**Background**

People who read in an armchair want light on the page without lighting the whole room. Ceiling lights fall short, and a table lamp needs a table. We want a floor lamp for reading, with a light that the reader can raise, lower and turn. It joins a furniture range and sells about 1,200 a year in North America.

We are a lighting workshop with casting, milling, turning, welding, presswork, sheet and tube work. Regular suppliers do plating, painting, moulded plastics, glass, woodwork, textiles, upholstery and electrical parts.

**Goals**

- The light can be set at any height over a range of at least 150 mm. The lamp is at most 1.6 m tall when lowered and 1.8 m when raised.
- The light's centre stands at least 175 mm out from the upright's centre and turns at least 25 degrees to each side, without winding up the cord.
- At the lowest setting, an 800 lm bulb gives 300 lx on a book 700 mm above the floor.
- Setting needs no tools. Secured with two fingers, the setting holds 50 N along the line of travel.
- It is switched without reaching up, from a point up to 0.6 m from the base.
- It looks soft and tailored, feels warm where it is held, ages well and can be dusted with a dry cloth.

**Constraints**

- Floor area: at most 400 × 220 mm. Mass: at most 6 kg.
- It stands on an 8 degree slope at every setting.
- An adult stepping on the base (700 N) does no lasting damage.
- Supply is 120 V from a polarised two-blade outlet. It takes a common A19 bulb with an E26 cap, up to 60 W.
- The cord's anchorage withstands a 156 N pull, as UL 153 asks.
- It is used in dry rooms.

# The design

**A light in front of its own upright**

The light must stand 175 mm out from its upright, yet the base may be only 400 × 220 mm. I choose a reach of 198 mm and a base of 343 × 191 mm. With the column in the middle of that base, the light's centre would fall 26.5 mm beyond the front edge. I put the column 52 mm from the back, so the centre of a straight-ahead light hangs over the base and a downward pull there lands between the feet.

Sideways is the hard direction. The head weighs about 0.8 kg. Turned 30 degrees, it sits 99 mm to the side and shifts the lamp's centre of gravity about 15 mm. At full height that centre is about 380 mm up, and the feet are 85 mm from the centreline: atan(70/380) gives about 10 degrees. Turned a full 90 degrees, the lamp would tip near 8 degrees, with nothing in hand. So the turn is stopped at 30 degrees each way.

**Ballast that is also the floor of the lamp**

The ballast is a 5 mm steel plate, 187 × 339 mm and about 2.5 kg, glued under a folded 1.2 mm steel cover. An 8 mm plate would add 1.5 kg and break the 6 kg limit. A 3 mm plate would take away 1 kg, and the lamp would then tip near 8 degrees, with nothing in hand. The 5 mm plate also bears a foot: taken as a beam on feet 322 mm apart, 700 N gives 56 N·m, or 72 MPa. It sags about 1.2 mm, and the cover's edge is 2.2 mm above the floor.

The plate is laser-cut, with its small holes drilled and tapped. The cover is laser-cut, folded, welded at its corners and brass-plated. A 1 mm leather panel covers the top.

**Any height, held by two fingers**

A pin in a row of holes is simple, but at 25 mm pitch it gives seven settings over 150 mm, and the brief asks for any height. A balance spring would have to share the column's 23 mm bore with the cord, to carry only about 12 N. A hand can do that.

So a 12.7 mm arm slides in a brass sleeve, and an M6 × 0.75 thumb screw clamps it through a nylon pad. Two fingers give the screw about 0.4 N·m, so it pushes with about 0.4/(0.2 × 0.006) = 330 N. Friction acts at the pad and at the far wall: 2 × 0.15 × 330 = 100 N.

The sleeve is 98 mm long with a 13 mm bore. The 0.3 mm of play allows about 3 mm of movement each way at the top of the raised lamp while the screw is loose.

**One pin for three stops**

An acetal bush, 22 mm across and 215 mm long, is fixed to the arm's lower end by two dog-point screws. A 6 mm pin in the column's wall runs in a wide slot in the bush. The slot's flanks stop the turn and its upper end stops the drop. At the top, the bush meets the sleeve's lower end. The stroke is 180 mm, and the pin stays in the slot throughout.

The bush has 1 mm of play in the column, which gives the plastic room to swell. The cord runs inside it, behind at least 1.5 mm of wall at the slot, so no stop can pinch it.

**A cord that follows the arm**

Loose cord would need 180 mm of slack, free to fold under the bush. I specify a retractile coil that closes to 139 mm and is always stretched, from 166 to 346 mm. A grip on the bush takes its upper pull. A clamp in a pocket of the base plate takes outside pulls: 156 N on about 32 mm² of shoulder is 5 MPa. The flat cord is 6.3 mm wide; above the base, its narrowest passage is 7 mm.

**Column and arm**

The column is a 25.4 × 1.2 mm steel tube. A steel plug is brazed into its foot and a threaded cuff core over its top. Two M6 bolts from below hold the plug and aim the column. Leather 1 mm thick covers the column, the cuff and 310 mm of the arm below its bend, with the seams at the back. Turned brass rings frame the cuff.

The arm is bent steel tube with a 1.2 mm wall and a 120 mm bend radius. If someone pulls 50 N at its forward end, the moment with the head's weight is about 11.5 N·m, or 101 MPa on a section modulus of 114 mm³, against a yield of 235 MPa. A short riser is mitred and welded to it. The riser's wall is 1.7 mm, because it must take the 1/8-27 IPS thread of the lamp holder's nipple. Both are polished and plated after welding.

**Pleats in metal**

Pleated cloth on a frame looks tailored but holds dust. I use 0.5 mm brass, 254 mm across the rim, 102 mm at the top and 193 mm high. Its 32 pleats are about 6 mm deep at the rim and stiffen the thin sheet. The outside is patinated; the inside stays bright, because it is the reflector.

The shade is drawn from a round blank in stages, the last in a fluted punch and die. The pleats run along the pull, so the punch comes out. Spinning and then fluting would need simpler tools, but it is not among our processes.

A bare 0.5 mm rim could cut a hand that dusts or turns the shade. So a 1.5 mm square brass wire, bent to the pleats, is soldered inside it and dressed flush, which makes the rim about 2 mm thick.

A flange inside the top rests on four pads of a brass spider and is soldered to them. Warm air leaves through the 72 mm opening. A ball finial clamps the spider to a bought harp and comes off for a bulb change.

**Bought parts**

Bulb, holder, nipple, harp, plug, foot switch, cord fittings and fasteners are standard items. The cord, with its coil, and the feet are made to order. The turned parts come from bar or tube, which suits 1,200 a year without casting tools.

**Order of assembly**

1. Weld the pin into the column, braze on plug and core, weld riser to arm and solder spider and rim wire to shade. Finish the metal.
2. Fit the trim ring and glue on the wraps.
3. Pass the arm through the sleeve. Fit thumb screw, bush and cord grip, then wire the holder on the bench.
4. Draw cord and coil into the column, lower the bush over the pin and screw in the sleeve with thread lock.
5. Build the base, bolt on the column, and fit cord clamp, cord cover, switch and plug.
6. Fit harp, bulb, shade and finial.

**Check against the brief**

- **Height:** met. It runs from 1,446 to 1,626 mm (limits 1,600 and 1,800), any setting over 180 mm (150 asked).
- **Reach and turn:** met, at 198 mm and 30 degrees each way, against 175 mm and 25 degrees; the stops keep the cord from winding.
- **Light:** to be tested. I estimate 250 lx with a matt inside and just over 300 lx if polished. It is drawn bright, but the margin is thin: if the test falls short, a shorter arm must bring the light nearer the book.
- **Setting and holding:** no tools are needed, but the 50 N isn't shown yet. The lock holds 100 N, which is 88 N beyond the weight of arm and head. That leaves 38 N for the coil's pull, which is to be measured. The friction is to be tested. If the pull is higher or the friction lower than that allows, the knob must grow.
- **Switching:** met, by a foot switch on 0.7 m of cord, for 0.6 m.
- **Look, touch and dusting:** the column is leather. The arm, which the hand lifts, would be cold as bare metal, so it has leather too, below its bend and 25 mm clear of the sleeve at the lowest setting. The warm touch is met on both. The knob is bare brass and still needs a warmer grip. No cloth traps dust. Look and ageing are to be judged on samples.
- **Floor area:** met, at 343 × 191 mm of 400 × 220.
- **Mass:** met. It is 5.5 kg nominal, from my sum of the pieces; a plate 0.3 mm too thick would add 0.15 kg, still under 6 kg.
- **Slope:** met by calculation, at about 10 degrees in the worst setting, against 8. To be tested.
- **Step on the base:** the plate holds, at 72 MPa, or 145 MPa if half its width bears a step at the edge; it yields at 235 MPa. Common rubber feet of this size are rated at only 5 kg each, and 700 N shared by four is already 18 kg each. A step on a corner loads mainly one, so each foot is of hard polyurethane, ordered to carry 75 kg, or 736 N. The whole base is to be tested.
- **Supply and bulb:** met for fit and rating: 60 W draws 0.5 A, and the switch takes 3 A. Temperatures with a 60 W bulb are to be tested.
- **Cord pull:** the pocket holds, as nylon yields only at about 45 MPa; the clamp's grip on the cord is to be tested.
- **Dry rooms:** met; there are no seals.

I see some weak spots, and one can't stay. The arm drops if nobody holds it when the screw is eased, and lands on the pin. The head could hit the reader, so the sleeve needs a friction ring that always drags by more than the 12 N of weight plus the coil's pull; lifting then takes over twice the force. This need is missed: the coil's pull has to be measured, and the ring's material and squeeze found by trials of drag and wear. The model below lacks the ring, which must be in place before release. The plug has no earth, so safety rests on the cord's sheath and the holder's lining, which must first pass a high-voltage test. The shade's press tools are dear for this volume, and they are not costed; they must be priced against bought-in spinning before any are ordered.

design.py (build123d, millimetres) builds the pieces and their assembly, and ends with product, the parts list, where each made piece names the folder of its shop programs. Its other words: bodies: what moves as one, the first standing still; joins: how the copies of a body hold; joints: a tree, each at 0 in the pose drawn; after: joints that move first; holds_by: the pair that keeps a setting, or hand, or load; stops: copies that meet at the end of a range; cables: drawn only; order: each copy with the way it comes from, and how far; show: about six seconds of the product at work; comes_out: pulls right out; in_place: wound, tied or threaded where it sits; yearly: how many are made in a year; spec: the ratings, loads, sizes and flows of such a product; turn: leaves its place by turning.

FILE: design.py
"""Reading floor lamp: leather-wrapped column, sliding bent arm, pleated brass shade."""
import math

from build123d import *


EDGE, LEAD = 0.4, 0.6  # broken edge and lead-in

# Base; the column's axis is x = y = 0
BASE_W, BASE_L, BASE_H, BASE_BACK = 191, 343, 12, 52
COVER_T, COVER_R, LEATHER_T = 1.2, 0.6, 1
WEIGHT_T, WEIGHT_INSET, WEIGHT_R = 5, 2, 3
FOOT_D, FOOT_H, FOOT_SEAT, FOOT_INSET = 15, 8, 2.2, 8.5
BOLT_D, BOLT_L, BOLT_HOLE, BOLT_SPAN, WASHER_D, WASHER_T = 6, 20, 6.6, 13, 11.8, 1.6  # two screws hold and aim the column
SMALL_D, SMALL_L, SMALL_HOLE = 3, 5, 3.4  # screws of feet and cord cover
CHANNEL_W, CHANNEL_Y, NOTCH_END = 8, 7.5, 17  # the cord's way through weight and cover
INLET_D, INLET_Z = 8, 7.5  # where the cord comes in
CLAMP_W, CLAMP_L, CLAMP_H, CLAMP_Y, CLAMP_PLAY = 22, 8, 9, 35, 0.6
TRAY_T, TRAY_W, TRAY_L, TRAY_FLANGE, TRAY_SPAN, TRAY_Y = 0.8, 26, 42, 12, 40, 28  # cord cover
COLLAR_D, COLLAR_H = 38, 6
COLLAR_RECESS, COLLAR_HOLE = 2, 21
BASE_Y, WEIGHT_W, WEIGHT_L = BASE_BACK - BASE_L / 2, BASE_W - 2 * WEIGHT_INSET, BASE_L - 2 * WEIGHT_INSET
COVER_Z, FOLD = FOOT_H + WEIGHT_T + COVER_T, COVER_R + COVER_T
PANEL_W, PANEL_L, PANEL_R, PANEL_HOLE = BASE_W - 2 * FOLD, BASE_L - 2 * FOLD, 1, COLLAR_D + 0.4
TRAY_H = FOOT_H - INLET_Z + CLAMP_H / 2
FOOT_SPOTS = [(u * (WEIGHT_W / 2 - FOOT_INSET), BASE_Y + v * (WEIGHT_L / 2 - FOOT_INSET)) for u in (-1, 1) for v in (-1, 1)]
TRAY_SPOTS = [(u * TRAY_SPAN / 2, TRAY_Y) for u in (-1, 1)]
BOLT_SPOTS = [(u * BOLT_SPAN / 2, 0) for u in (-1, 1)]

# Column
COLUMN_D, COLUMN_WALL, SEAM_GAP = 25.4, 1.2, 0.1  # under the leather
SEAT_BORE, SEAT_D, BRAZE_GAP = 23.4, 25.2, 0.1  # the tube's ends are turned for the brazed fits
WRAP_D = COLUMN_D + 2 * LEATHER_T
PLUG_L, PLUG_FLANGE, WAY_D, WAY_Y, WAY_MOUTH = 18, 2, 8, 5.5, 9.2  # plug, and the cord's way through it
RING_D, RING_T, RING_R, RING_Z = 32, 3, 1, 613
CUFF_D, CUFF_L = 30, 54
CORE_D, CORE_SOCKET, CORE_BORE, CORE_THREAD = CUFF_D - 2 * LEATHER_T, 22, 23, 28
COLUMN_Z = COVER_Z + COLLAR_H - COLLAR_RECESS
TUBE_Z, CUFF_Z = COLUMN_Z + PLUG_FLANGE, RING_Z + RING_T
COLUMN_L, COLUMN_BORE = CUFF_Z + CORE_SOCKET - TUBE_Z, COLUMN_D - 2 * COLUMN_WALL
WRAP_L = RING_Z - COLUMN_Z
COLLAR_BORE, RING_BORE, PLUG_D = WRAP_D + 0.3, COLUMN_D + 0.3, SEAT_BORE - BRAZE_GAP

# Height lock
SLEEVE_D, SLEEVE_H = 22, 72
SLEEVE_BORE, SPIGOT_D, SPIGOT_PITCH, SPIGOT_L, RELIEF_D, RELIEF_W = 13, 24, 1, 26, 22.4, 2
KNOB_D, KNOB_T, KNOB_OUT, KNOB_DOWN = 18, 4, 16, 14
SCREW_D, SCREW_PITCH, UNDERCUT_D, UNDERCUT_W = 6, 0.75, 4.8, 1.5
PAD_D, PAD_T, PAD_STEM, PAD_HOLE, PAD_TIGHT = 4.8, 1, 3, 3, 0.08  # the screw's nylon tip
SLEEVE_Z = CUFF_Z + CUFF_L
KNOB_Z = SLEEVE_Z + SLEEVE_H - KNOB_DOWN

# Guide and stops in the column: a pin in the tube's wall runs in a slot of the bush
RISE, DROP, SWIVEL = 171, 9, 30  # travel of the arm, up to a height of 1626
BUSH_D, BUSH_BORE, BUSH_SOCKET, BUSH_HEAD, BUSH_THREAD, SLOT_FLOOR = 22, 9, 24, 26, 9, 6.5
PIN_D, PIN_L, PIN_TIP, PIN_TIGHT = 6, 4.1, 8.2, 0.04
SET_D, SET_L, DOG_D, DOG_L, DOG_HOLE = 4, 5, 2.5, 1, 2.6  # set screws that fix the bush to the arm
BUSH_Z, BUSH_L = SLEEVE_Z - SPIGOT_L - RISE, BUSH_HEAD + DROP + RISE + 1.5 * PIN_D
PIN_Z = BUSH_Z - DROP - BUSH_HEAD - PIN_D / 2

# Arm
ARM_D, BEND_R, REACH, ELBOW_Z, RISER_H = 12.7, 120, 198, 1207, 35
ARM_WALL, RISER_WALL, RISER_MOUTH = 1.2, 1.7, 14  # the riser is opened to the arm's bore above the mitre
ARM_Z, SET_Z = BUSH_Z - BUSH_SOCKET, BUSH_Z - BUSH_SOCKET / 2
ARM_H, ARM_BORE, ARM_SEAT = ELBOW_Z - ARM_Z, ARM_D - 2 * ARM_WALL, ARM_D + 0.1
HEAD_Z = ELBOW_Z + RISER_H
SHANK_L = KNOB_OUT - ARM_D / 2 - PAD_T
ARM_WRAP_CLEAR = 25  # room for a finger above the sleeve at the lowest setting
ARM_WRAP_Z = SLEEVE_Z + SLEEVE_H + DROP + ARM_WRAP_CLEAR
ARM_WRAP_L = ELBOW_Z - BEND_R - 1 - ARM_WRAP_Z

# Socket and harp, from the riser's top
IPS_D, IPS_PITCH, NIPPLE_L, NIPPLE_IN, RISER_THREAD = 10.3, 0.94, 22.2, 12.5, 15  # 1/8-27 IPS
SADDLE_W, SADDLE_T, EAR_X, EAR_Z = 13, 1.2, 21, 13
SOCKET_D, CONTACT_Z, E26_D, E26_L, E26_PITCH = 33, 26, 26.2, 24, 3.63  # E26
HARP_H, HARP_W, HARP_WIRE, HARP_SEAT, EAR_L = 152, 90, 3, 3, 14
FINIAL_THREAD, FINIAL_PITCH, HARP_STUD = 6.35, 0.94, 9  # 1/4-27
SOCKET_H, SPIDER_Z = CONTACT_Z + E26_L, HEAD_Z + EAR_Z + HARP_H + HARP_SEAT

# Shade
SHADE_D, SHADE_TOP_D, SHADE_H, SHADE_Z = 254, 102, 193, 1248
PLEATS, PLEAT_DEPTH, CREST_R, CREST_OVER, VALLEY_R = 32, 8, 8, 1.9, 1  # at the rim; depth and overshoot are to the flanks' sharp corners
SHADE_T, TOP_R, VENT_D, RIM_WIRE = 0.5, 1, 72, 1.5  # sheet, the flange inside its top, and the wire inside its rim
SPIDER_T, SPOKES, SPOKE_W, HUB_D, HUB_HOLE = 2, 4, 10, 26, 6.6
KNEE_X, TIP_X, SPOKE_ANGLE, SPOKE_R, SOLDER_GAP = 22, 45, 70, 2, 0.05
BALL_D, HEIGHT = 25, 1455
NECK_D, FINIAL_TAP, FINIAL_DRILL, FINIAL_HOLE = 12, 11, 5.4, 15
TAPER, BALL_Z = (SHADE_D - SHADE_TOP_D) / 2 / SHADE_H, HEIGHT - BALL_D / 2 - SPIDER_Z - SPIDER_T
SPOKE_RISE = SHADE_Z + SHADE_H - SHADE_T - SOLDER_GAP - SPIDER_T - SPIDER_Z
SPOKE_RUN = SPOKE_RISE / math.tan(math.radians(SPOKE_ANGLE))

# Cord, foot switch and plug
CORD_D, CORE_WIRE, CORD_W, CORD_H = 4.5, 2.2, 6.3, 3.6  # the flat sheathed cord is drawn round
GRIP_D, GRIP_PITCH, GRIP_THREAD, GRIP_H, GRIP_BODY, GRIP_BORE, GRIP_SCREW, GRIP_SCREW_Z = 10, 1, 7, 14, 13, 7, 4, 7.7
GUARD_WALL, ELBOW_R = 0.6, 10  # sleeving shrunk on the cord where it turns a corner
GUARD_UP, GUARD_L, SHIELD_UP, SHIELD_L = 20, 40, 35, 24  # its legs at the mitre and at the column's foot
# The retractile coil closes to 139 and is stretched to 166 ... 346, so it pulls at every height
COIL_Z, COIL_H, COIL_R, COIL_TURNS = 52, 175, 6.8, 22
# 1.5 m of cord lie outside, with the switch half way: 0.7 m from the base, so that it can lie by the chair
HANK_YS, HANK_R, HANK_TURNS = (115, 275), 48, 2
SWITCH_Y, SWITCH_D, SWITCH_H, SWITCH_CORD_Z, BUTTON_D, BUTTON_TRAVEL = 195, 64, 20, 5, 24, 2.5
PLUG_Y, PLUG_Z, PLUG_NECK = 370, 7, 35
TERMINAL_X, TERMINAL_Z, SHEATH_Z = 9, 18, HEAD_Z + 13

UP = (Align.CENTER, Align.CENTER, Align.MIN)
DOWN = (Align.CENTER, Align.CENTER, Align.MAX)


def outline(*corners):
    """A half section of (radius, z) corners, to revolve about Z."""
    with BuildSketch(Plane.XZ) as half:
        Polygon(*corners, align=None)
    return half.sketch


def rims(part, d, *heights):
    """The round edges of diameter d at those heights."""
    return [e for e in part.edges().filter_by(GeomType.CIRCLE)
            if abs(2 * e.radius - d) < 0.01 and any(abs(e.arc_center.Z - z) < 0.01 for z in heights)]


def make_tube(d, wall, length, align=UP):
    with BuildPart() as tube:
        Cylinder(d / 2, length, align=align)
        Hole(d / 2 - wall)
    return tube.part


def cover_opening():
    """Clears the column's screws and the cord; the collar hides it."""
    with BuildSketch() as opening:
        with Locations((0, -BASE_Y)):
            Circle(COLLAR_HOLE / 2)
            RectangleRounded(CHANNEL_W, NOTCH_END, 3, align=UP[1:])
    return opening.sketch


def make_base_cover():
    """Folded tray, top face on z = 0; the corners are welded and ground flush."""
    with BuildPart() as cover:
        for plane, span, run in ((Plane.XZ, BASE_W, BASE_L), (Plane.YZ, BASE_L, BASE_W)):
            with BuildSketch(plane):
                Rectangle(span, BASE_H, align=DOWN[1:])
                fillet(vertices().group_by(Axis.Y)[-1], FOLD)
                with Locations((0, -COVER_T)):
                    RectangleRounded(span - 2 * COVER_T, 2 * BASE_H, COVER_R, align=DOWN[1:], mode=Mode.SUBTRACT)
            extrude(amount=run / 2 - FOLD, both=True)
        with Locations((0, 0, -FOLD)), GridLocations(BASE_W - COVER_T, 0, 2, 1):
            Box(COVER_T, BASE_L, BASE_H - FOLD, align=DOWN)  # the long sides lap the corners
        extrude(cover_opening(), amount=-COVER_T, mode=Mode.SUBTRACT)
        with BuildSketch(Plane.XZ.offset(-BASE_L / 2)):
            with Locations((0, INLET_Z - COVER_Z)):
                Circle(INLET_D / 2)
        extrude(amount=COVER_T, mode=Mode.SUBTRACT)
    return cover.part


def make_base_panel():
    with BuildPart() as panel:
        with BuildSketch():
            RectangleRounded(PANEL_W, PANEL_L, PANEL_R)
            with Locations((0, -BASE_Y)):
                Circle(PANEL_HOLE / 2, mode=Mode.SUBTRACT)
        extrude(amount=LEATHER_T)
    return panel.part


def weight_outline():
    with BuildSketch() as plate:
        with Locations((0, BASE_Y)):
            RectangleRounded(WEIGHT_W, WEIGHT_L, WEIGHT_R)
        with Locations((0, CHANNEL_Y + BASE_BACK / 2)):
            SlotCenterToCenter(BASE_BACK, CHANNEL_W, rotation=90, mode=Mode.SUBTRACT)
        with Locations((0, CLAMP_Y)):
            RectangleRounded(CLAMP_W + CLAMP_PLAY, CLAMP_L + CLAMP_PLAY, 1, mode=Mode.SUBTRACT)
        fillet(vertices().filter_by(lambda v: abs(abs(v.X) - CHANNEL_W / 2) < 0.01 and v.Y > CHANNEL_Y + 1), 1.5)
        with Locations(*BOLT_SPOTS):
            Circle(BOLT_HOLE / 2, mode=Mode.SUBTRACT)
    return plate.sketch


def make_weight():
    """A solid plate that backs the whole cover, with a channel for the cord and a pocket for its clamp."""
    with BuildPart() as weight:
        extrude(weight_outline(), amount=WEIGHT_T)
        with Locations(*FOOT_SPOTS, *TRAY_SPOTS):
            Hole(SMALL_D / 2)
    return weight.part


def make_cord_cover():
    """A hat section that shuts in the cord and its clamp; the flanges bear on z = 0."""
    wall, top, floor = (TRAY_W + TRAY_T) / 2, -TRAY_T / 2, -TRAY_H - TRAY_T / 2
    with BuildPart() as tray:
        with BuildSketch(Plane.XZ):
            with BuildLine():
                half = [(TRAY_W / 2 + TRAY_FLANGE, top), (wall, top), (wall, floor)]
                FilletPolyline(*half, *[(-x, z) for x, z in half[::-1]], radius=1.5 * TRAY_T)
            trace(line_width=TRAY_T)
        extrude(amount=TRAY_L / 2, both=True)
        with GridLocations(TRAY_SPAN, 0, 2, 1):
            Hole(SMALL_HOLE / 2)
    return tray.part


def make_foot_collar():
    with BuildPart() as collar:
        Cylinder(COLLAR_D / 2, COLLAR_H, align=UP)
        fillet(rims(collar, COLLAR_D, COLLAR_H), RING_R)
        with Locations((0, 0, COLLAR_H)):
            CounterBoreHole(COLLAR_HOLE / 2, COLLAR_BORE / 2, COLLAR_RECESS)
    return collar.part


def make_column_plug():
    with BuildPart() as plug:
        Cylinder(COLUMN_D / 2, PLUG_FLANGE, align=UP)
        Cylinder(PLUG_D / 2, PLUG_L, align=UP)
        chamfer(rims(plug, PLUG_D, PLUG_L), EDGE)
        with Locations(*BOLT_SPOTS):
            Hole(BOLT_D / 2)
        with Locations((0, WAY_Y)):
            Hole(WAY_D / 2)
        chamfer(rims(plug, WAY_D, 0, PLUG_L), (WAY_MOUTH - WAY_D) / 2)
    return plug.part


def make_column_tube():
    with BuildPart() as tube:
        Cylinder(COLUMN_D / 2, COLUMN_L - CORE_SOCKET, align=UP)
        Cylinder(SEAT_D / 2, COLUMN_L, align=UP)
        Hole(COLUMN_BORE / 2)
        Cylinder(SEAT_BORE / 2, PLUG_L, align=UP, mode=Mode.SUBTRACT)
        with Locations(Location((0, 0, PIN_Z - TUBE_Z), (90, 0, 0))):
            Cylinder(PIN_D / 2, COLUMN_D, align=UP, mode=Mode.SUBTRACT)
    return tube.part


def make_stop_pin():
    """Its tip, on z = 0, stays inside the bush's slot at every height, away from the cord."""
    with BuildPart() as pin:
        Cylinder((PIN_D + PIN_TIGHT) / 2, PIN_L, align=UP)
        chamfer(rims(pin, PIN_D + PIN_TIGHT, 0), EDGE)
    return pin.part


def make_wrap(d, length):
    with BuildPart() as wrap:
        add(make_tube(d, LEATHER_T, length))
        Box(SEAM_GAP, d, length, align=(Align.CENTER, Align.MIN, Align.MIN), mode=Mode.SUBTRACT)  # seam at the back
    return wrap.part


def make_column_wrap():
    return make_wrap(WRAP_D, WRAP_L)


def make_cuff_wrap():
    return make_wrap(CUFF_D, CUFF_L)


def make_arm_wrap():
    return make_wrap(ARM_D + 2 * LEATHER_T, ARM_WRAP_L)


def make_trim_ring():
    with BuildPart() as ring:
        Cylinder(RING_D / 2, RING_T, align=UP)
        fillet(rims(ring, RING_D, 0, RING_T), RING_R)
        Hole(RING_BORE / 2)
    return ring.part


def make_cuff_core():
    with BuildPart() as core:
        Cylinder(CORE_D / 2, CUFF_L, align=UP)
        Cylinder((SEAT_D + BRAZE_GAP) / 2, CORE_SOCKET, align=UP, mode=Mode.SUBTRACT)
        with Locations((0, 0, CUFF_L)):
            CounterBoreHole(CORE_BORE / 2, SPIGOT_D / 2, CORE_THREAD)
    return core.part


def make_lock_sleeve():
    """Its flange, on z = 0, is the cuff's upper ring."""
    with BuildPart() as sleeve:
        Cylinder(SLEEVE_D / 2, SLEEVE_H, align=UP)
        Cylinder(RING_D / 2, RING_T, align=UP)
        fillet(rims(sleeve, RING_D, 0, RING_T) + rims(sleeve, SLEEVE_D, SLEEVE_H), RING_R)
        Cylinder(RELIEF_D / 2, RELIEF_W, align=DOWN)
        with Locations((0, 0, -RELIEF_W)):
            Cylinder(SPIGOT_D / 2, SPIGOT_L - RELIEF_W, align=DOWN)
        Hole(SLEEVE_BORE / 2)
        chamfer(rims(sleeve, SPIGOT_D, -SPIGOT_L), LEAD)
        chamfer(rims(sleeve, SLEEVE_BORE, SLEEVE_H, -SPIGOT_L), EDGE)
        with Locations(Location((0, 0, SLEEVE_H - KNOB_DOWN), (90, 0, 0))):
            Cylinder(SCREW_D / 2, SLEEVE_D, align=UP, mode=Mode.SUBTRACT)
    return sleeve.part


def make_clamp_pad():
    """Pressed into the thumb screw, and smaller than the thread's core, so that it comes out with it."""
    with BuildPart() as pad:
        Cylinder(PAD_D / 2, PAD_T, align=UP)
        Cylinder((PAD_HOLE + PAD_TIGHT) / 2, PAD_T + PAD_STEM, align=UP)
        chamfer(rims(pad, PAD_HOLE + PAD_TIGHT, PAD_T + PAD_STEM), EDGE)
    return pad.part


def make_guide_bush():
    """The slot's flanks end the swivel and its upper end the drop; the cord runs inside."""
    with BuildPart() as bush:
        Cylinder(BUSH_D / 2, BUSH_L, align=DOWN)
        CounterBoreHole(BUSH_BORE / 2, ARM_SEAT / 2, BUSH_SOCKET)
        chamfer(rims(bush, BUSH_D, 0, -BUSH_L), LEAD)
        with Locations((0, 0, -BUSH_L)):
            Cylinder(GRIP_D / 2, BUSH_THREAD, align=UP, mode=Mode.SUBTRACT)
        with Locations((0, 0, SET_Z - BUSH_Z)):
            Cylinder(SET_D / 2, BUSH_D, rotation=(0, 90, 0), mode=Mode.SUBTRACT)
        for side in (-1, 1):
            with BuildSketch(Plane.XZ.rotated((0, 0, side * SWIVEL)).offset(SLOT_FLOOR)):
                with Locations((side * (PIN_D - BUSH_D) / 2, -BUSH_HEAD)):
                    RectangleRounded(BUSH_D, BUSH_L, PIN_D / 2, align=DOWN[1:])
            extrude(amount=BUSH_D, mode=Mode.SUBTRACT)
    return bush.part


def make_thumb_screw():
    with BuildPart() as screw:
        Cylinder(KNOB_D / 2, KNOB_T, align=UP)  # its fine knurl is cut but not drawn
        Cylinder(UNDERCUT_D / 2, UNDERCUT_W, align=DOWN)
        with Locations((0, 0, -UNDERCUT_W)):
            Cylinder(SCREW_D / 2, SHANK_L - UNDERCUT_W, align=DOWN)
        chamfer(rims(screw, KNOB_D, 0, KNOB_T), LEAD)
        chamfer(rims(screw, SCREW_D, -SHANK_L), EDGE)
        with Locations((0, 0, -SHANK_L)):
            Cylinder(PAD_HOLE / 2, PAD_STEM + 1, align=UP, mode=Mode.SUBTRACT)
    return screw.part


def make_arm():
    with BuildPart() as arm:
        with BuildLine(Plane.YZ):
            FilletPolyline((0, 0), (0, ARM_H), (-REACH - ARM_D, ARM_H), radius=BEND_R)
        with BuildSketch():
            Circle(ARM_D / 2)
            Circle(ARM_BORE / 2, mode=Mode.SUBTRACT)
        sweep()
        split(bisect_by=Plane((0, -REACH, ARM_H), z_dir=(0, 1, -1)))  # mitre
        chamfer(rims(arm, ARM_D, 0), EDGE)
        with Locations((0, 0, SET_Z - ARM_Z)):
            Cylinder(DOG_HOLE / 2, ARM_D, rotation=(0, 90, 0), mode=Mode.SUBTRACT)
    return arm.part


def make_riser():
    with BuildPart() as riser:
        with Locations((0, 0, RISER_H)):
            add(make_tube(ARM_D, RISER_WALL, RISER_H + ARM_D, DOWN))
            Hole(IPS_D / 2, RISER_THREAD)
        with Locations((0, 0, RISER_MOUTH)):
            Cylinder(ARM_BORE / 2, RISER_H, align=DOWN, mode=Mode.SUBTRACT)
            Cone(ARM_BORE / 2, 0, 0.3 * ARM_BORE, align=UP, mode=Mode.SUBTRACT)
        split(bisect_by=Plane((0, 0, 0), z_dir=(0, -1, 1)))  # mitre
    return riser.part


def pleated_section(z, inset):
    size = 1 - 2 * TAPER * z / SHADE_D
    corners = [Vector(SHADE_D / 2 + CREST_OVER - k % 2 * PLEAT_DEPTH, 0).rotate(Axis.Z, 180 * k / PLEATS) * size for k in range(2 * PLEATS)]
    with BuildSketch(Plane.XY.offset(z)) as section:
        with BuildLine():
            FilletPolyline(*corners, radius=[size * CREST_R, VALLEY_R] * PLEATS, close=True)
        make_face()
        if inset:
            offset(amount=-inset)
    return section.sketch


def pleated_cone(wall, low):
    """The solid inside the shade's outer face, or a wall further in, from z = low to the top."""
    inset = wall * math.hypot(1, TAPER)
    with BuildPart() as cone:
        loft([pleated_section(z, inset) for z in (low, SHADE_H - wall)], ruled=True)
        fillet(edges().group_by(Axis.Z)[-1], TOP_R + SHADE_T - wall)
    return cone.part


def make_shade():
    """One seamless shell; the flange inside its top rests on the spider, and warm air leaves through it."""
    with BuildPart() as shade:
        add(pleated_cone(0, 0))
        add(pleated_cone(SHADE_T, -1), mode=Mode.SUBTRACT)
        Hole(VENT_D / 2, 2 * SHADE_H)
    return shade.part


def make_rim_wire():
    """Square wire bent to the pleats; it lies against the shade's wall and is dressed flush with the rim, on z = 0."""
    outer, inner = [wall * math.hypot(1, TAPER) for wall in (SHADE_T + SOLDER_GAP, SHADE_T + SOLDER_GAP + RIM_WIRE)]
    with BuildPart() as wire:
        loft([pleated_section(z, outer) for z in (0, RIM_WIRE)], ruled=True)
        loft([pleated_section(z, inner) for z in (-1, RIM_WIRE + 1)], ruled=True, mode=Mode.SUBTRACT)
    return wire.part


def spider_star(reach):
    with BuildSketch() as star:
        Circle(HUB_D / 2)
        with PolarLocations(reach / 2, SPOKES):
            Rectangle(reach, SPOKE_W)
        fillet(vertices().filter_by(lambda v: math.hypot(v.X, v.Y) < HUB_D / 2 + 0.01 and abs(v.X * v.Y) > 1), 3)
        Circle(HUB_HOLE / 2, mode=Mode.SUBTRACT)
    return star.sketch

def make_spider():
    """Its spokes rise to flat pads under the shade's flange, which set the shade level."""
    root, low, high = KNEE_X - 4, SPIDER_T / 2, SPIDER_T / 2 + SPOKE_RISE
    with BuildPart() as spoke:
        with BuildSketch(Plane.XZ):
            with BuildLine():
                FilletPolyline((root, low), (KNEE_X, low), (KNEE_X + SPOKE_RUN, high), (TIP_X, high), radius=SPOKE_R + SPIDER_T / 2)
            trace(line_width=SPIDER_T)
        extrude(amount=SPOKE_W / 2, both=True)
    with BuildPart() as spider:
        extrude(spider_star(root), amount=SPIDER_T)
        with PolarLocations(0, SPOKES):
            add(spoke.part)
    return spider.part


def make_finial():
    with BuildPart() as finial:
        Cylinder(NECK_D / 2, BALL_Z, align=UP)
        with Locations((0, 0, BALL_Z)):
            Sphere(BALL_D / 2)
        chamfer(rims(finial, NECK_D, 0), EDGE)
        Cylinder(FINIAL_THREAD / 2, FINIAL_TAP, align=UP, mode=Mode.SUBTRACT)
        Cylinder(FINIAL_DRILL / 2, FINIAL_HOLE, align=UP, mode=Mode.SUBTRACT)
    return finial.part


# Bought parts


def make_guard(up, back):
    with BuildPart() as guard:
        with BuildLine(Plane.YZ):
            FilletPolyline((0, up), (0, 0), (back, 0), radius=ELBOW_R)
        with BuildSketch(Plane.XZ.offset(-back)):
            Circle(CORD_D / 2 + GUARD_WALL)
            Circle(CORD_D / 2, mode=Mode.SUBTRACT)
        sweep()
    return guard.part


def make_cord_guard():
    return make_guard(GUARD_UP, GUARD_L)


def make_cord_shield():
    return make_guard(SHIELD_UP, SHIELD_L)

def make_cord_grip():
    """Its shoulder seats on z = 0."""
    with BuildPart() as grip:
        Cylinder(GRIP_BODY / 2, GRIP_H, align=UP)
        Cylinder(GRIP_D / 2, GRIP_THREAD, align=DOWN)
        Hole(GRIP_BORE / 2)
        chamfer(rims(grip, GRIP_BODY, GRIP_H) + rims(grip, GRIP_BORE, GRIP_H), LEAD)
        with Locations(Location((0, 0, GRIP_SCREW_Z), (0, 90, 0))):
            Cylinder(GRIP_SCREW / 2, GRIP_BODY, align=UP, mode=Mode.SUBTRACT)
    return grip.part


def make_grip_screw():
    """It is driven in until it dents the sheath, and is drawn as sold"""
    with BuildPart() as screw:
        with Locations(Location((GRIP_BODY / 2 + 2.5, 0, GRIP_SCREW_Z), (0, 90, 0))):
            Cylinder(GRIP_SCREW / 2, 5.4, align=DOWN)
            Box(0.8, 2 * GRIP_SCREW, 2.4, mode=Mode.SUBTRACT)
    return screw.part


def make_screw(d, length, head_d, head_h):
    """A round-headed screw whose head bears on z = 0."""
    with BuildPart() as screw:
        Cylinder(head_d / 2, head_h, align=UP)
        fillet(rims(screw, head_d, head_h), 0.8 * head_h)
        Cylinder(d / 2, length, align=DOWN)
    return screw.part


def make_set_screw():
    """Its shoulder bears on z = 0, and its dog stays within the arm's wall."""
    with BuildPart() as screw:
        Cylinder(SET_D / 2, SET_L - DOG_L, align=UP)
        Cylinder(DOG_D / 2, DOG_L, align=DOWN)
        with BuildSketch(Plane.XY.offset(SET_L - DOG_L)):
            RegularPolygon(1, 6, major_radius=False)
        extrude(amount=-1.5, mode=Mode.SUBTRACT)
    return screw.part


def make_foot():
    with BuildPart() as foot:
        Cone(6.25, FOOT_D / 2, FOOT_H, align=DOWN)
        fillet(edges().group_by(Axis.Z)[0], 1)
        with Locations(Location((0, 0, -FOOT_H), (180, 0, 0))):
            CounterBoreHole(1.65, 3.4, FOOT_H - FOOT_SEAT)
        add(make_foot_washer(), mode=Mode.SUBTRACT)
    return foot.part


def make_foot_washer():
    with BuildPart() as washer:
        with Locations((0, 0, -FOOT_SEAT)):
            add(make_tube(8.4, 2.55, 1))
    return washer.part


def make_spring_washer():
    with BuildPart() as washer:
        add(make_tube(WASHER_D, 2.5, WASHER_T))
        with Locations(Location((WASHER_D / 2, 0, WASHER_T / 2), (30, 0, 0))):
            Box(WASHER_D / 2, 0.4, 4 * WASHER_T, mode=Mode.SUBTRACT)
    return washer.part


def make_socket_nipple():
    return make_tube(IPS_D, 1.4, NIPPLE_L)


def make_harp_saddle():
    with BuildPart() as saddle:
        with BuildSketch(Plane.XZ):
            with BuildLine():
                FilletPolyline((-EAR_X, EAR_Z), (-EAR_X, SADDLE_T / 2), (EAR_X, SADDLE_T / 2), (EAR_X, EAR_Z), radius=10)
            trace(line_width=SADDLE_T)
        extrude(amount=SADDLE_W / 2, both=True)
        with Locations((0, 0, EAR_Z)), GridLocations(2 * EAR_X, 0, 2, 1):
            Cylinder(2.5, 2, align=DOWN)
            add(make_tube(5, (5 - HARP_WIRE) / 2, EAR_L))
        Hole(IPS_D / 2 + 0.15)
    return saddle.part


def make_harp():
    top = HARP_H - HARP_WIRE / 2
    with BuildPart() as harp:
        with BuildLine(Plane.XZ):
            leg = [(EAR_X, 0), (EAR_X, 44), (HARP_W / 2, 76), (HARP_W / 2, top)]
            FilletPolyline(*leg, *[(-x, z) for x, z in leg[::-1]], radius=32)
        with BuildSketch():
            with Locations((EAR_X, 0)):
                Circle(HARP_WIRE / 2)
        sweep()
        with Locations((0, 0, HARP_H + HARP_SEAT)):
            Cylinder(10, HARP_SEAT + HARP_WIRE + 1, align=DOWN)
            Cylinder(FINIAL_THREAD / 2, HARP_STUD, align=UP)
    return harp.part


def make_harp_keeper():
    with BuildPart() as keeper:
        revolve(outline((2.5, 0), (3.3, 0), (3.3, EAR_L), (2.2, EAR_L + 2), (HARP_WIRE / 2, EAR_L + 2), (HARP_WIRE / 2, EAR_L), (2.5, EAR_L)), Axis.Z)
    return keeper.part


def make_socket_shell():
    r, entry = SOCKET_D / 2, IPS_D / 2
    with BuildPart() as shell:
        revolve(outline((entry, 0), (7.5, 0), (7.5, 8), (r - 3, 11), (r, 17), (r, SOCKET_H), (r - 0.5, SOCKET_H),
                        (r - 0.5, 17), (r - 3.3, 11.5), (7, 9), (entry, 9)), Axis.Z)
    return shell.part


def make_socket_insulator():
    r, bore = SOCKET_D / 2 - 0.5, E26_D / 2 + 0.5
    with BuildPart() as insulator:
        revolve(outline((0, TERMINAL_Z + 2), (r - 1, TERMINAL_Z + 2), (r - 1, 17), (r - 3.5, 12.3), (4, 10), (4, 9), (7, 9), (r - 2.8, 11.5),
                        (r, 17), (r, SOCKET_H), (bore, SOCKET_H), (bore, CONTACT_Z - 1), (0, CONTACT_Z - 1)), Axis.Z)  # it lines the cap as well
        add(make_socket_contacts(), mode=Mode.SUBTRACT)
    return insulator.part


def make_socket_contacts():
    """Centre contact with the live terminal at +x, screw shell with the neutral terminal at -x."""
    with BuildPart() as contacts:
        with Locations((0, 0, CONTACT_Z - 1)):
            add(make_tube(E26_D + 1, 0.5, 21))
            with Locations((TERMINAL_X / 2 - 1, 0)):
                Box(TERMINAL_X + 5, 5, 1, align=UP)
            with Locations((-TERMINAL_X - 1.4, 0)):
                Box(5.8, 5, 1, align=UP)
        with Locations((0, 0, TERMINAL_Z)), GridLocations(2 * TERMINAL_X, 0, 2, 1):
            Cylinder(1.5, CONTACT_Z - TERMINAL_Z, align=UP)
    return contacts.part


def make_bulb_cap():
    with BuildPart() as cap:
        revolve(outline((0, 0), (4, 0), (10.5, 4), (E26_D / 2, 6), (E26_D / 2, E26_L), (0, E26_L)), Axis.Z)
    return cap.part


def make_bulb_housing():
    with BuildPart() as housing:
        with BuildSketch(Plane.XZ):
            with BuildLine():
                side = Spline((13.5, E26_L), (25.4, 62), tangents=((0.1, 1), (0.63, 1)))
                Polyline(side @ 0, (0, E26_L), (0, 62), side @ 1)
            make_face()
        revolve(axis=Axis.Z)
    return housing.part


def make_bulb_globe():
    with BuildPart() as globe:
        with Locations((0, 0, 78)):
            Sphere(30)
            Sphere(28.8, mode=Mode.SUBTRACT)
        split(bisect_by=Plane.XY.offset(62))
    return globe.part


def make_grommet():
    """Its head stands on z = 0; the barb snaps behind the cover's wall."""
    r, behind = INLET_D / 2 - 0.05, -COVER_T - 0.1
    with BuildPart() as grommet:
        revolve(outline((3.2, -5.2), (3.6, -5.2), (r + 0.45, behind), (r, behind), (r, 0), (4.7, 0), (4.7, 0.8), (3.2, 0.8)), Axis.Z)
    return grommet.part


def make_cord_clamp():
    with BuildPart() as clamp:
        Box(CLAMP_W, CLAMP_L, CLAMP_H)
        fillet(edges().filter_by(Axis.Z), 1.5)
        with BuildSketch(Plane.XZ):
            SlotOverall(CORD_W, CORD_H)
        extrude(amount=CLAMP_L, both=True, mode=Mode.SUBTRACT)
    return clamp.part


def make_foot_switch():
    with BuildPart() as housing:
        Cylinder(SWITCH_D / 2, SWITCH_H, align=UP)
        fillet(rims(housing, SWITCH_D, SWITCH_H), 9)
        with Locations((0, 0, SWITCH_H)):
            Hole(BUTTON_D / 2 + 0.1, 5 + BUTTON_TRAVEL)
        with Locations((0, 0, SWITCH_CORD_Z)), GridLocations(0, SWITCH_D, 1, 2):
            Cylinder(CORD_D / 2, SWITCH_D - 24, rotation=(90, 0, 0), mode=Mode.SUBTRACT)
    return housing.part


def make_switch_button():
    with BuildPart() as button:
        Cylinder(BUTTON_D / 2, 10, align=UP)
        fillet(rims(button, BUTTON_D, 10), 2)
    return button.part


def make_plug_body():
    with BuildPart() as body:
        with BuildSketch():
            RectangleRounded(23, 14, 4)
        extrude(amount=20)
        with BuildSketch(Plane.XY.offset(20)):
            RectangleRounded(13, 8, 3.5)
        extrude(amount=PLUG_NECK - 20, taper=5)
    return body.part


def make_plug_blades():
    """NEMA 1-15P: the wide blade is neutral."""
    with BuildPart() as blades:
        for x, width in ((-6.35, 7.94), (6.35, 6.35)):
            with Locations((x, 0)):
                Box(1.52, width, 16.7, align=DOWN)
    return blades.part


def coil(x, y, z, radius, rise, turns):
    """Points and directions of a coil of cord that starts on its +x side."""
    way = lambda k: Vector(1, 0).rotate(Axis.Z, 90 * k)
    return [["frame", Vector(x, y, z + rise * k / (4 * turns)) + way(k) * radius, (way(k + 1) * math.tau * radius * turns + (0, 0, rise)).normalized()]
            for k in range(4 * turns + 1)]


def hank(y):
    return coil(-HANK_R, y, CORD_D / 2, HANK_R, CORD_D * HANK_TURNS, HANK_TURNS)


def plug_cord():
    back = [0, 1, 0]
    return [["frame", [0, SWITCH_Y + 12, SWITCH_CORD_Z], back], ["frame", [0, SWITCH_Y + SWITCH_D / 2, SWITCH_CORD_Z], back],
            *hank(HANK_YS[1]), ["frame", [0, PLUG_Y - PLUG_NECK, PLUG_Z], back]]


def lamp_cord():
    """From the foot switch into the socket's cap; it is clamped below its coil in the base, and above it on the bush."""
    ahead, up = [0, -1, 0], [0, 0, 1]
    bend = [["arm", Vector(0, -BEND_R, ELBOW_Z - BEND_R) + Vector(0, BEND_R).rotate(Axis.X, a), Vector(up).rotate(Axis.X, a)] for a in range(0, 91, 5)]
    return [["frame", [0, SWITCH_Y - 12, SWITCH_CORD_Z], ahead], ["frame", [0, SWITCH_Y - SWITCH_D / 2, SWITCH_CORD_Z], ahead],
            *[[body, at, -way] for body, at, way in hank(HANK_YS[0])[::-1]],
            ["frame", [0, BASE_BACK + 8, INLET_Z], ahead], ["frame", [0, WAY_Y + ELBOW_R, INLET_Z], ahead],
            ["frame", [0, WAY_Y, INLET_Z + ELBOW_R], up], ["frame", [0, WAY_Y, INLET_Z + SHIELD_UP], up],
            *coil(0, 0, COIL_Z, COIL_R, COIL_H, COIL_TURNS),
            ["arm", [0, 0, BUSH_Z - BUSH_L - GRIP_H], up], *bend, ["arm", [0, ELBOW_R - REACH, ELBOW_Z], ahead],
            ["arm", [0, -REACH, ELBOW_Z + ELBOW_R], up], ["arm", [0, -REACH, SHEATH_Z], up]]


def socket_lead(side):  # the cores' knot in the cap is left out
    """One core from the sheath's end to its terminal; side 1 is live, -1 neutral."""
    return [["arm", [side * CORE_WIRE / 2, -REACH, SHEATH_Z], [0, 0, 1]],
            ["arm", [side * TERMINAL_X, -REACH, HEAD_Z + SADDLE_T + TERMINAL_Z], [side, 0, 1]]]


if __name__ == "__main__":
    head, under = Pos(0, -REACH, HEAD_Z), Rot(X=180)
    socket = head * Pos(Z=SADDLE_T)
    bulb = socket * Pos(Z=CONTACT_Z)
    plug = Location((0, PLUG_Y, PLUG_Z), (90, 0, 0))
    grip = Pos(Z=BUSH_Z - BUSH_L) * Rot(Z=90) * under
    keeper, foot, foot_washer, set_screw = make_harp_keeper(), make_foot(), make_foot_washer(), make_set_screw()
    bolt, washer, small = make_screw(BOLT_D, BOLT_L, 10.5, 3.3), make_spring_washer(), make_screw(SMALL_D, SMALL_L, 5.6, 2.4)
    assembly = Compound(children=[
        Pos(0, BASE_Y, COVER_Z) * make_base_cover(),  # Base cover-1
        Pos(0, BASE_Y, COVER_Z) * make_base_panel(),  # Base panel-1
        Pos(Z=FOOT_H) * make_weight(),  # Weight-1
        Pos(0, TRAY_Y, FOOT_H) * make_cord_cover(),  # Cord cover-1
        *[Pos(*spot, FOOT_H) * foot for spot in FOOT_SPOTS],  # Foot
        *[Pos(*spot, FOOT_H) * foot_washer for spot in FOOT_SPOTS],  # Foot washer
        *[Pos(*spot, FOOT_H - FOOT_SEAT) * under * small for spot in FOOT_SPOTS],  # Base screw
        *[Pos(*spot, FOOT_H - TRAY_T) * under * small for spot in TRAY_SPOTS],  # Base screw
        Pos(Z=COVER_Z) * make_foot_collar(),  # Foot collar-1
        Pos(Z=COLUMN_Z) * make_column_plug(),  # Column plug-1
        *[Pos(*spot, FOOT_H) * under * washer for spot in BOLT_SPOTS],  # Spring washer
        *[Pos(*spot, FOOT_H - WASHER_T) * under * bolt for spot in BOLT_SPOTS],  # Column bolt
        Pos(Z=TUBE_Z) * make_column_tube(),  # Column tube-1
        Location((0, -PIN_TIP, PIN_Z), (90, 0, 0)) * make_stop_pin(),  # Stop pin-1
        Pos(Z=COLUMN_Z) * make_column_wrap(),  # Column wrap-1
        Pos(Z=RING_Z) * make_trim_ring(),  # Trim ring-1
        Pos(Z=CUFF_Z) * make_cuff_core(),  # Cuff core-1
        Pos(Z=CUFF_Z) * make_cuff_wrap(),  # Cuff wrap-1
        Pos(Z=SLEEVE_Z) * make_lock_sleeve(),  # Lock sleeve-1
        Location((0, -KNOB_OUT, KNOB_Z), (90, 0, 0)) * make_thumb_screw(),  # Thumb screw-1
        Location((0, -ARM_D / 2, KNOB_Z), (90, 0, 0)) * make_clamp_pad(),  # Clamp pad-1
        Pos(Z=ARM_Z) * make_arm(),  # Arm-1
        Pos(Z=ARM_WRAP_Z) * make_arm_wrap(),  # Arm wrap-1
        Pos(Z=BUSH_Z) * make_guide_bush(),  # Guide bush-1
        *[Location((side * ARM_D / 2, 0, SET_Z), (0, side * 90, 0)) * set_screw for side in (-1, 1)],  # Set screw
        grip * make_cord_grip(),  # Cord grip-1
        grip * make_grip_screw(),  # Grip screw-1
        Pos(0, -REACH, ELBOW_Z) * make_riser(),  # Riser-1
        Pos(0, -REACH, ELBOW_Z) * make_cord_guard(),  # Cord guard-1
        head * Pos(Z=-NIPPLE_IN) * make_socket_nipple(),  # Socket nipple-1
        head * make_harp_saddle(),  # Harp saddle-1
        head * Pos(Z=EAR_Z) * make_harp(),  # Harp-1
        *[head * Pos(x, 0, EAR_Z) * keeper for x in (-EAR_X, EAR_X)],  # Harp keeper
        socket * make_socket_shell(),  # Socket shell-1
        socket * make_socket_insulator(),  # Socket insulator-1
        socket * make_socket_contacts(),  # Socket contacts-1
        bulb * make_bulb_cap(),  # Bulb cap-1
        bulb * make_bulb_housing(),  # Bulb housing-1
        bulb * make_bulb_globe(),  # Bulb globe-1
        Pos(0, -REACH, SHADE_Z) * make_shade(),  # Shade-1
        Pos(0, -REACH, SHADE_Z) * make_rim_wire(),  # Rim wire-1
        Pos(0, -REACH, SPIDER_Z) * make_spider(),  # Spider-1
        Pos(0, -REACH, SPIDER_Z + SPIDER_T) * make_finial(),  # Finial-1
        Location((0, BASE_BACK, INLET_Z), (-90, 0, 0)) * make_grommet(),  # Grommet-1
        Pos(0, CLAMP_Y, INLET_Z) * make_cord_clamp(),  # Cord clamp-1
        Pos(0, WAY_Y, INLET_Z) * make_cord_shield(),  # Cord shield-1
        Pos(Y=SWITCH_Y) * make_foot_switch(),  # Foot switch-1
        Pos(0, SWITCH_Y, SWITCH_H - 5) * make_switch_button(),  # Switch button-1
        plug * make_plug_body(),  # Plug body-1
        plug * make_plug_blades(),  # Plug blades-1
    ])


def made(folder, material, finish, *threads):
    return {"folder": folder, "material": material, "finish": finish, "threads": list(threads)}


def bought(name, material, finish, grams, *threads):
    return {"bought": name, "material": material, "finish": finish, "grams": grams, "threads": list(threads)}


def thread(male, d, pitch, z0, z1, spot=(0, 0)):
    return {"male": male, "d": d, "pitch": pitch, "from": [*spot, z0], "to": [*spot, z1]}


def cross_thread(male, d, pitch, start, end):
    return {"male": male, "d": d, "pitch": pitch, "from": start, "to": end}


def copies(name, count):
    return [f"{name}-{k + 1}" for k in range(count)]


def put(*names, way=(0, 0, 1), travel=30):
    return {"put": list(names), "from": way, "travel": travel}


BRASS, DARK_BRASS, BRIGHT_BRASS, BROWN, BELOW = "#a58a55 brass", "#66552f brass", "#ecd08a brass", "#351d17 leather", (0, 0, -1)
SLEEVING = "heat-shrink sleeving 6.4 to 3.2, 125 C, 55 long"
FOOT = "polyurethane foot 15 x 8, 95 Shore A, with steel washer, screw hole M3, 75 kg"
GRIP = "threaded cord grip M10 x 1, thread 7 mm, cord 4.5 to 6.8 mm"
HARP = "lamp harp 6 in with saddle and keepers, 1/8 IPS, stud 1/4-27"
SOCKET = "lamp holder E26, keyless, brass shell and cap lined with phenolic, 1/8-27 IPS cap, 250 V, 660 W"
BULB = "lamp bulb A19, cap E26, LED 9 W, 800 lm, 120 V"
SWITCH = "in-line foot switch, latching, single-pole, 3 A 250 V"
# No earth: the cord's sheath and the holder's lining are a second insulation from all the metal
PLUG = "NEMA mains plug 1-15P, polarised, with 3 A fuse, 3.8 m sheathed cord NISPT-2 18/2, 105 C, 10 A, with a heat-set retractile coil 17 x 139"
SOCKET_PARTS = ["Socket shell-1", "Socket insulator-1", "Socket contacts-1"]
BULB_PARTS = ["Bulb cap-1", "Bulb housing-1", "Bulb globe-1"]
HARP_PARTS = ["Harp-1", "Harp keeper-1", "Harp keeper-2"]
GRIP_PARTS, GRIP_WALL = ["Cord grip-1", "Grip screw-1"], [[d / 2, 0, GRIP_SCREW_Z] for d in (GRIP_BODY, GRIP_BORE)]

product = {
    "name": "Height-adjustable reading floor lamp",
    "yearly": 1200,
    "pieces": {
        "Base cover": made("base_cover", "steel DC01", BRASS),
        "Base panel": made("base_panel", "leather", "#1f1a11 leather"),
        "Weight": made("weight", "mild steel S235", "zinc steel", *[thread(False, SMALL_D, 0.5, 0, WEIGHT_T, spot) for spot in FOOT_SPOTS + TRAY_SPOTS]),
        "Cord cover": made("cord_cover", "galvanised steel DX51D", "zinc steel"),
        "Foot collar": made("foot_collar", "brass C360", BRASS),
        "Column plug": made("column_plug", "mild steel S235", "zinc steel", *[thread(False, BOLT_D, 1, 0, PLUG_L, spot) for spot in BOLT_SPOTS]),
        "Column tube": made("column_tube", "mild steel S235", "zinc steel"),
        "Stop pin": made("stop_pin", "mild steel S235", "zinc steel"),
        "Column wrap": made("column_wrap", "leather", BROWN),
        "Trim ring": made("trim_ring", "brass C360", BRASS),
        "Cuff core": made("cuff_core", "mild steel S235", "zinc steel", thread(False, SPIGOT_D, SPIGOT_PITCH, CUFF_L, CUFF_L - CORE_THREAD)),
        "Cuff wrap": made("cuff_wrap", "leather", BROWN),

        "Lock sleeve": made("lock_sleeve", "brass C360", BRASS, thread(True, SPIGOT_D, SPIGOT_PITCH, -SPIGOT_L, -RELIEF_W),
                            cross_thread(False, SCREW_D, SCREW_PITCH, *[[0, -d / 2, SLEEVE_H - KNOB_DOWN] for d in (SLEEVE_D, SLEEVE_BORE)])),
        "Thumb screw": made("thumb_screw", "brass C360", BRASS, thread(True, SCREW_D, SCREW_PITCH, -SHANK_L, -UNDERCUT_W)),
        "Clamp pad": made("clamp_pad", "PA6", "white plastic"),
        "Guide bush": made("guide_bush", "acetal (POM)", "white plastic", thread(False, GRIP_D, GRIP_PITCH, -BUSH_L, BUSH_THREAD - BUSH_L),
                           *[cross_thread(False, SET_D, 0.7, *[[side * d / 2, 0, SET_Z - BUSH_Z] for d in (BUSH_D, ARM_SEAT)]) for side in (-1, 1)]),
        "Arm": made("arm", "mild steel S235", BRASS),
        "Arm wrap": made("arm_wrap", "leather", BROWN),
        "Riser": made("riser", "mild steel S235", BRASS, thread(False, IPS_D, IPS_PITCH, RISER_H, RISER_H - RISER_THREAD)),
        "Shade": made("shade", "brass C260", DARK_BRASS) | {"inside": BRIGHT_BRASS},  # the patina is on the outside only; the inside is the reflector
        "Rim wire": made("rim_wire", "brass C260", BRIGHT_BRASS),
        "Spider": made("spider", "brass C260", BRIGHT_BRASS),
        "Finial": made("finial", "brass C360", BRASS, thread(False, FINIAL_THREAD, FINIAL_PITCH, 0, FINIAL_TAP)),
        "Column bolt": {"bought": f"ISO7380 M{BOLT_D}x{BOLT_L}"},
        "Base screw": {"bought": f"ISO7045 M{SMALL_D}x{SMALL_L}"},
        "Spring washer": bought("spring lock washer M6, DIN 127 B, 6.1 x 11.8 x 1.6", "zinc steel", "zinc steel", 0.9),
        "Set screw": bought("set screw with short dog point ISO 4028 M4 x 5, socket 2", "zinc steel", "zinc steel", 0.3, thread(True, SET_D, 0.7, 0, SET_L - DOG_L)),
        "Foot": bought(FOOT, "polyurethane", "black rubber", 1.2),
        "Foot washer": bought(FOOT, "zinc steel", "zinc steel", 0.4),
        "Socket nipple": bought("threaded lamp tube 1/8-27 IPS x 22.2, zinc plated steel, thread lock", "zinc steel", "zinc steel", 5,
                                thread(True, IPS_D, IPS_PITCH, 0, NIPPLE_L)),
        "Harp saddle": bought(HARP, "steel", BRASS, 10),

        "Harp": bought(HARP, "steel", BRASS, 30, thread(True, FINIAL_THREAD, FINIAL_PITCH, HARP_H + HARP_SEAT, HARP_H + HARP_SEAT + HARP_STUD)),
        "Harp keeper": bought(HARP, "steel", BRASS, 2),
        "Socket shell": bought(SOCKET, "brass", BRASS, 20, thread(False, IPS_D, IPS_PITCH, 0, 9)),
        "Socket insulator": bought(SOCKET, "bakelite", "black plastic", 12),
        "Socket contacts": bought(SOCKET, "brass", "brass", 8, thread(False, E26_D, E26_PITCH, CONTACT_Z + 20, CONTACT_Z + 4)),
        "Bulb cap": bought(BULB, "brass, nickel-plated", "nickel", 6, thread(True, E26_D, E26_PITCH, 6, E26_L)),
        "Bulb housing": bought(BULB, "pbt over aluminium", "white plastic", 20),
        "Bulb globe": bought(BULB, "pc", "opal white", 12),
        "Grommet": bought("nylon snap bushing, hole 8, bore 6.4, sheet to 1.6", "pa6", "black plastic", 0.2),
        "Cord clamp": bought("two-screw nylon cord clamp 22 x 8 x 9, for flat cord 6.3 x 3.6", "pa6", "black plastic", 3),
        "Cord grip": bought(GRIP, "pa6", "white plastic", 1.8, thread(True, GRIP_D, GRIP_PITCH, 0, -GRIP_THREAD),
                            cross_thread(False, GRIP_SCREW, 0.7, *GRIP_WALL)),
        "Grip screw": bought(GRIP, "pa6", "white plastic", 0.1, cross_thread(True, GRIP_SCREW, 0.7, *GRIP_WALL)),
        "Cord guard": bought(SLEEVING, "polyolefin", "black plastic", 0.5),
        "Cord shield": bought(SLEEVING, "polyolefin", "black plastic", 0.5),
        "Foot switch": bought(SWITCH, "pc", "black plastic", 40),
        "Switch button": bought(SWITCH, "pc", "black plastic", 3),
        "Plug body": bought(PLUG, "pvc", "black plastic", 8),
        "Plug blades": bought(PLUG, "brass", "brass", 3.5),
    },
    "bodies": {
        "frame": [],
        "arm": ["Arm-1", "Riser-1", "Guide bush-1", *copies("Set screw", 2), "Cord guard-1", "Socket nipple-1", "Harp saddle-1", "Shade-1", "Spider-1",
                "Finial-1", "Arm wrap-1", "Rim wire-1", *GRIP_PARTS, *HARP_PARTS, *SOCKET_PARTS, *BULB_PARTS],
        "screw": ["Thumb screw-1", "Clamp pad-1"],
        "button": ["Switch button-1"],
    },
    "joins": [
        *[[name, "Column tube-1", "solder"] for name in ("Column plug-1", "Cuff core-1")],  # silver-brazed by torch, in a jig that aims them
        ["Stop pin-1", "Column tube-1", "weld"],  # pressed in flush, TIG-welded from outside and dressed
        ["Riser-1", "Arm-1", "weld"],  # deburred, TIG-welded and dressed
        ["Shade-1", "Spider-1", "solder"],  # soft solder under the flange, before the lacquer
        ["Rim wire-1", "Shade-1", "solder"],  # soft solder, then dressed flush and smooth
        ["Column wrap-1", "Column tube-1", "glue"], ["Column wrap-1", "Column plug-1", "glue"], ["Cuff wrap-1", "Cuff core-1", "glue"],
        ["Arm wrap-1", "Arm-1", "glue"],
        ["Lock sleeve-1", "Cuff core-1", "glue"],  # screwed, with thread lock
        ["Base panel-1", "Base cover-1", "glue"], ["Weight-1", "Base cover-1", "glue"],  # the seat under the collar stays dry
        ["Clamp pad-1", "Thumb screw-1", "press"], ["Grommet-1", "Base cover-1", "snap"],
    ],
    "joints": [
        {"name": "lock", "type": "screw", "on": "frame", "moves": "screw", "at": [0, -KNOB_OUT, KNOB_Z], "axis": [0, -1, 0],
         "pitch": SCREW_PITCH, "range": [0, 9 * 360], "comes_out": True},
        {"name": "height", "type": "turn-slide", "on": "frame", "moves": "arm", "at": [0, 0, KNOB_Z], "axis": [0, 0, 1],
         "range": {"slide": [-DROP, RISE], "turn": [-SWIVEL, SWIVEL]}, "after": {"lock": 180}, "holds_by": ["Clamp pad-1", "Arm-1"]},
        {"name": "switch", "type": "slide", "on": "frame", "moves": "button", "at": [0, SWITCH_Y, SWITCH_H], "axis": [0, 0, -1],
         "range": [0, BUTTON_TRAVEL]},
    ],
    "stops": [
        {"joint": "height.slide", "at": RISE, "between": ["Guide bush-1", "Lock sleeve-1"]},
        {"joint": "height.slide", "at": -DROP, "between": ["Guide bush-1", "Stop pin-1"]},
        *[{"joint": "height.turn", "at": at, "between": ["Guide bush-1", "Stop pin-1"]} for at in (-SWIVEL, SWIVEL)],
    ],
    "cables": [*[{"d": CORD_D, "finish": "black plastic", "through": way} for way in (plug_cord(), lamp_cord())],
               *[{"d": CORE_WIRE, "finish": f"{colour} plastic", "through": socket_lead(side)} for side, colour in ((1, "black"), (-1, "white"))]],
    "order": [
        {"group": "column", "steps": [
            {"put": ["Column tube-1"]}, put("Stop pin-1", way=(0, -1, 0)),
            put("Column plug-1", way=BELOW), put("Cuff core-1", travel=CUFF_L),  # its thread is timed to bring the knob to the front
            put("Trim ring-1", way=BELOW, travel=RING_Z),
            # The wraps are rolled on with their glue, not slid
            put("Column wrap-1", way=BELOW, travel=RING_Z + 10), put("Cuff wrap-1", travel=CUFF_L + 10)]},
        {"group": "knob", "steps": [{"put": ["Thumb screw-1"]}, put("Clamp pad-1", way=(0, 1, 0))]},
        {"group": "stem", "steps": [
            {"put": ["Arm-1"]}, put("Riser-1"),
            put("Arm wrap-1", way=BELOW, travel=ARM_WRAP_Z + ARM_WRAP_L - ARM_Z + 10),  # rolled on like the others
            put("Lock sleeve-1", way=BELOW, travel=310), put("@knob", way=(0, -1, 0)),
            put("Guide bush-1", way=BELOW), put("Set screw-1", way=(-1, 0, 0)), put("Set screw-2", way=(1, 0, 0)), put(*GRIP_PARTS, way=BELOW),
            # The stem is wired on the bench: a draw wire pulls the cord's upper tail through it, and the nipple is slid on over the cord
            {"put": ["Cord guard-1"], "in_place": "threaded"}, put("Socket nipple-1"), put("Harp saddle-1"), put(*SOCKET_PARTS)]},
        {"group": "shade", "steps": [{"put": ["Shade-1"]}, put("Rim wire-1", way=BELOW), put("Spider-1", way=BELOW, travel=SHADE_H)]},
        # A draw wire, pushed up through the plug, pulls the lower tail and the coil in ahead of the bush
        {"group": "post", "steps": [{"put": ["@column"]}, put("@stem", travel=440)]},
        {"put": ["Base cover-1"]}, put("Base panel-1"), put("Weight-1", way=BELOW),
        put(*copies("Foot", 4), *copies("Foot washer", 4), way=BELOW), put("Foot collar-1"), put("@post"),
        put(*copies("Spring washer", 2), way=BELOW), put(*copies("Column bolt", 2), way=BELOW),
        {"put": ["Cord shield-1"], "in_place": "threaded"}, put("Grommet-1", way=(0, 1, 0)), put("Cord clamp-1", way=BELOW),
        put("Cord cover-1", way=BELOW), put(*copies("Base screw", 6), way=BELOW),
        put("Foot switch-1", "Switch button-1"), put("Plug body-1", "Plug blades-1"),
        put(*HARP_PARTS, travel=60),  # its legs are sprung into the saddle, then the keepers slide down
        {"put": BULB_PARTS, "path": [[0, 0, E26_L + 0.5], [0, -70, 0]]}, put("@shade", travel=SHADE_H), put("Finial-1"),
    ],
    "show": [
        {"move": {"lock": 180}, "seconds": 0.6}, {"move": {"height.slide": RISE}, "seconds": 1.4},
        {"move": {"height.turn": SWIVEL}, "seconds": 0.7}, {"move": {"height.slide": 88, "height.turn": 0}, "seconds": 1},
        {"move": {"lock": 0}, "seconds": 0.6}, {"move": {"switch": BUTTON_TRAVEL}, "seconds": 0.3},
        {"move": {"switch": 0}, "seconds": 0.2}, {"light": True, "seconds": 1.4},
    ],
    "spec": {"volts": 120, "watts": 60, "grams": 5500, "size": [SHADE_D, None, HEIGHT],  # rated for 60 W; the bulb fitted takes 9
             "loads": [{"on": "Arm-1", "newtons": 50, "way": BELOW, "at": [0, 0, ELBOW_Z - BEND_R]},
                       {"on": "Cord clamp-1", "newtons": 156, "way": [0, 1, 0], "at": [0, CLAMP_Y, INLET_Z]}]},
}
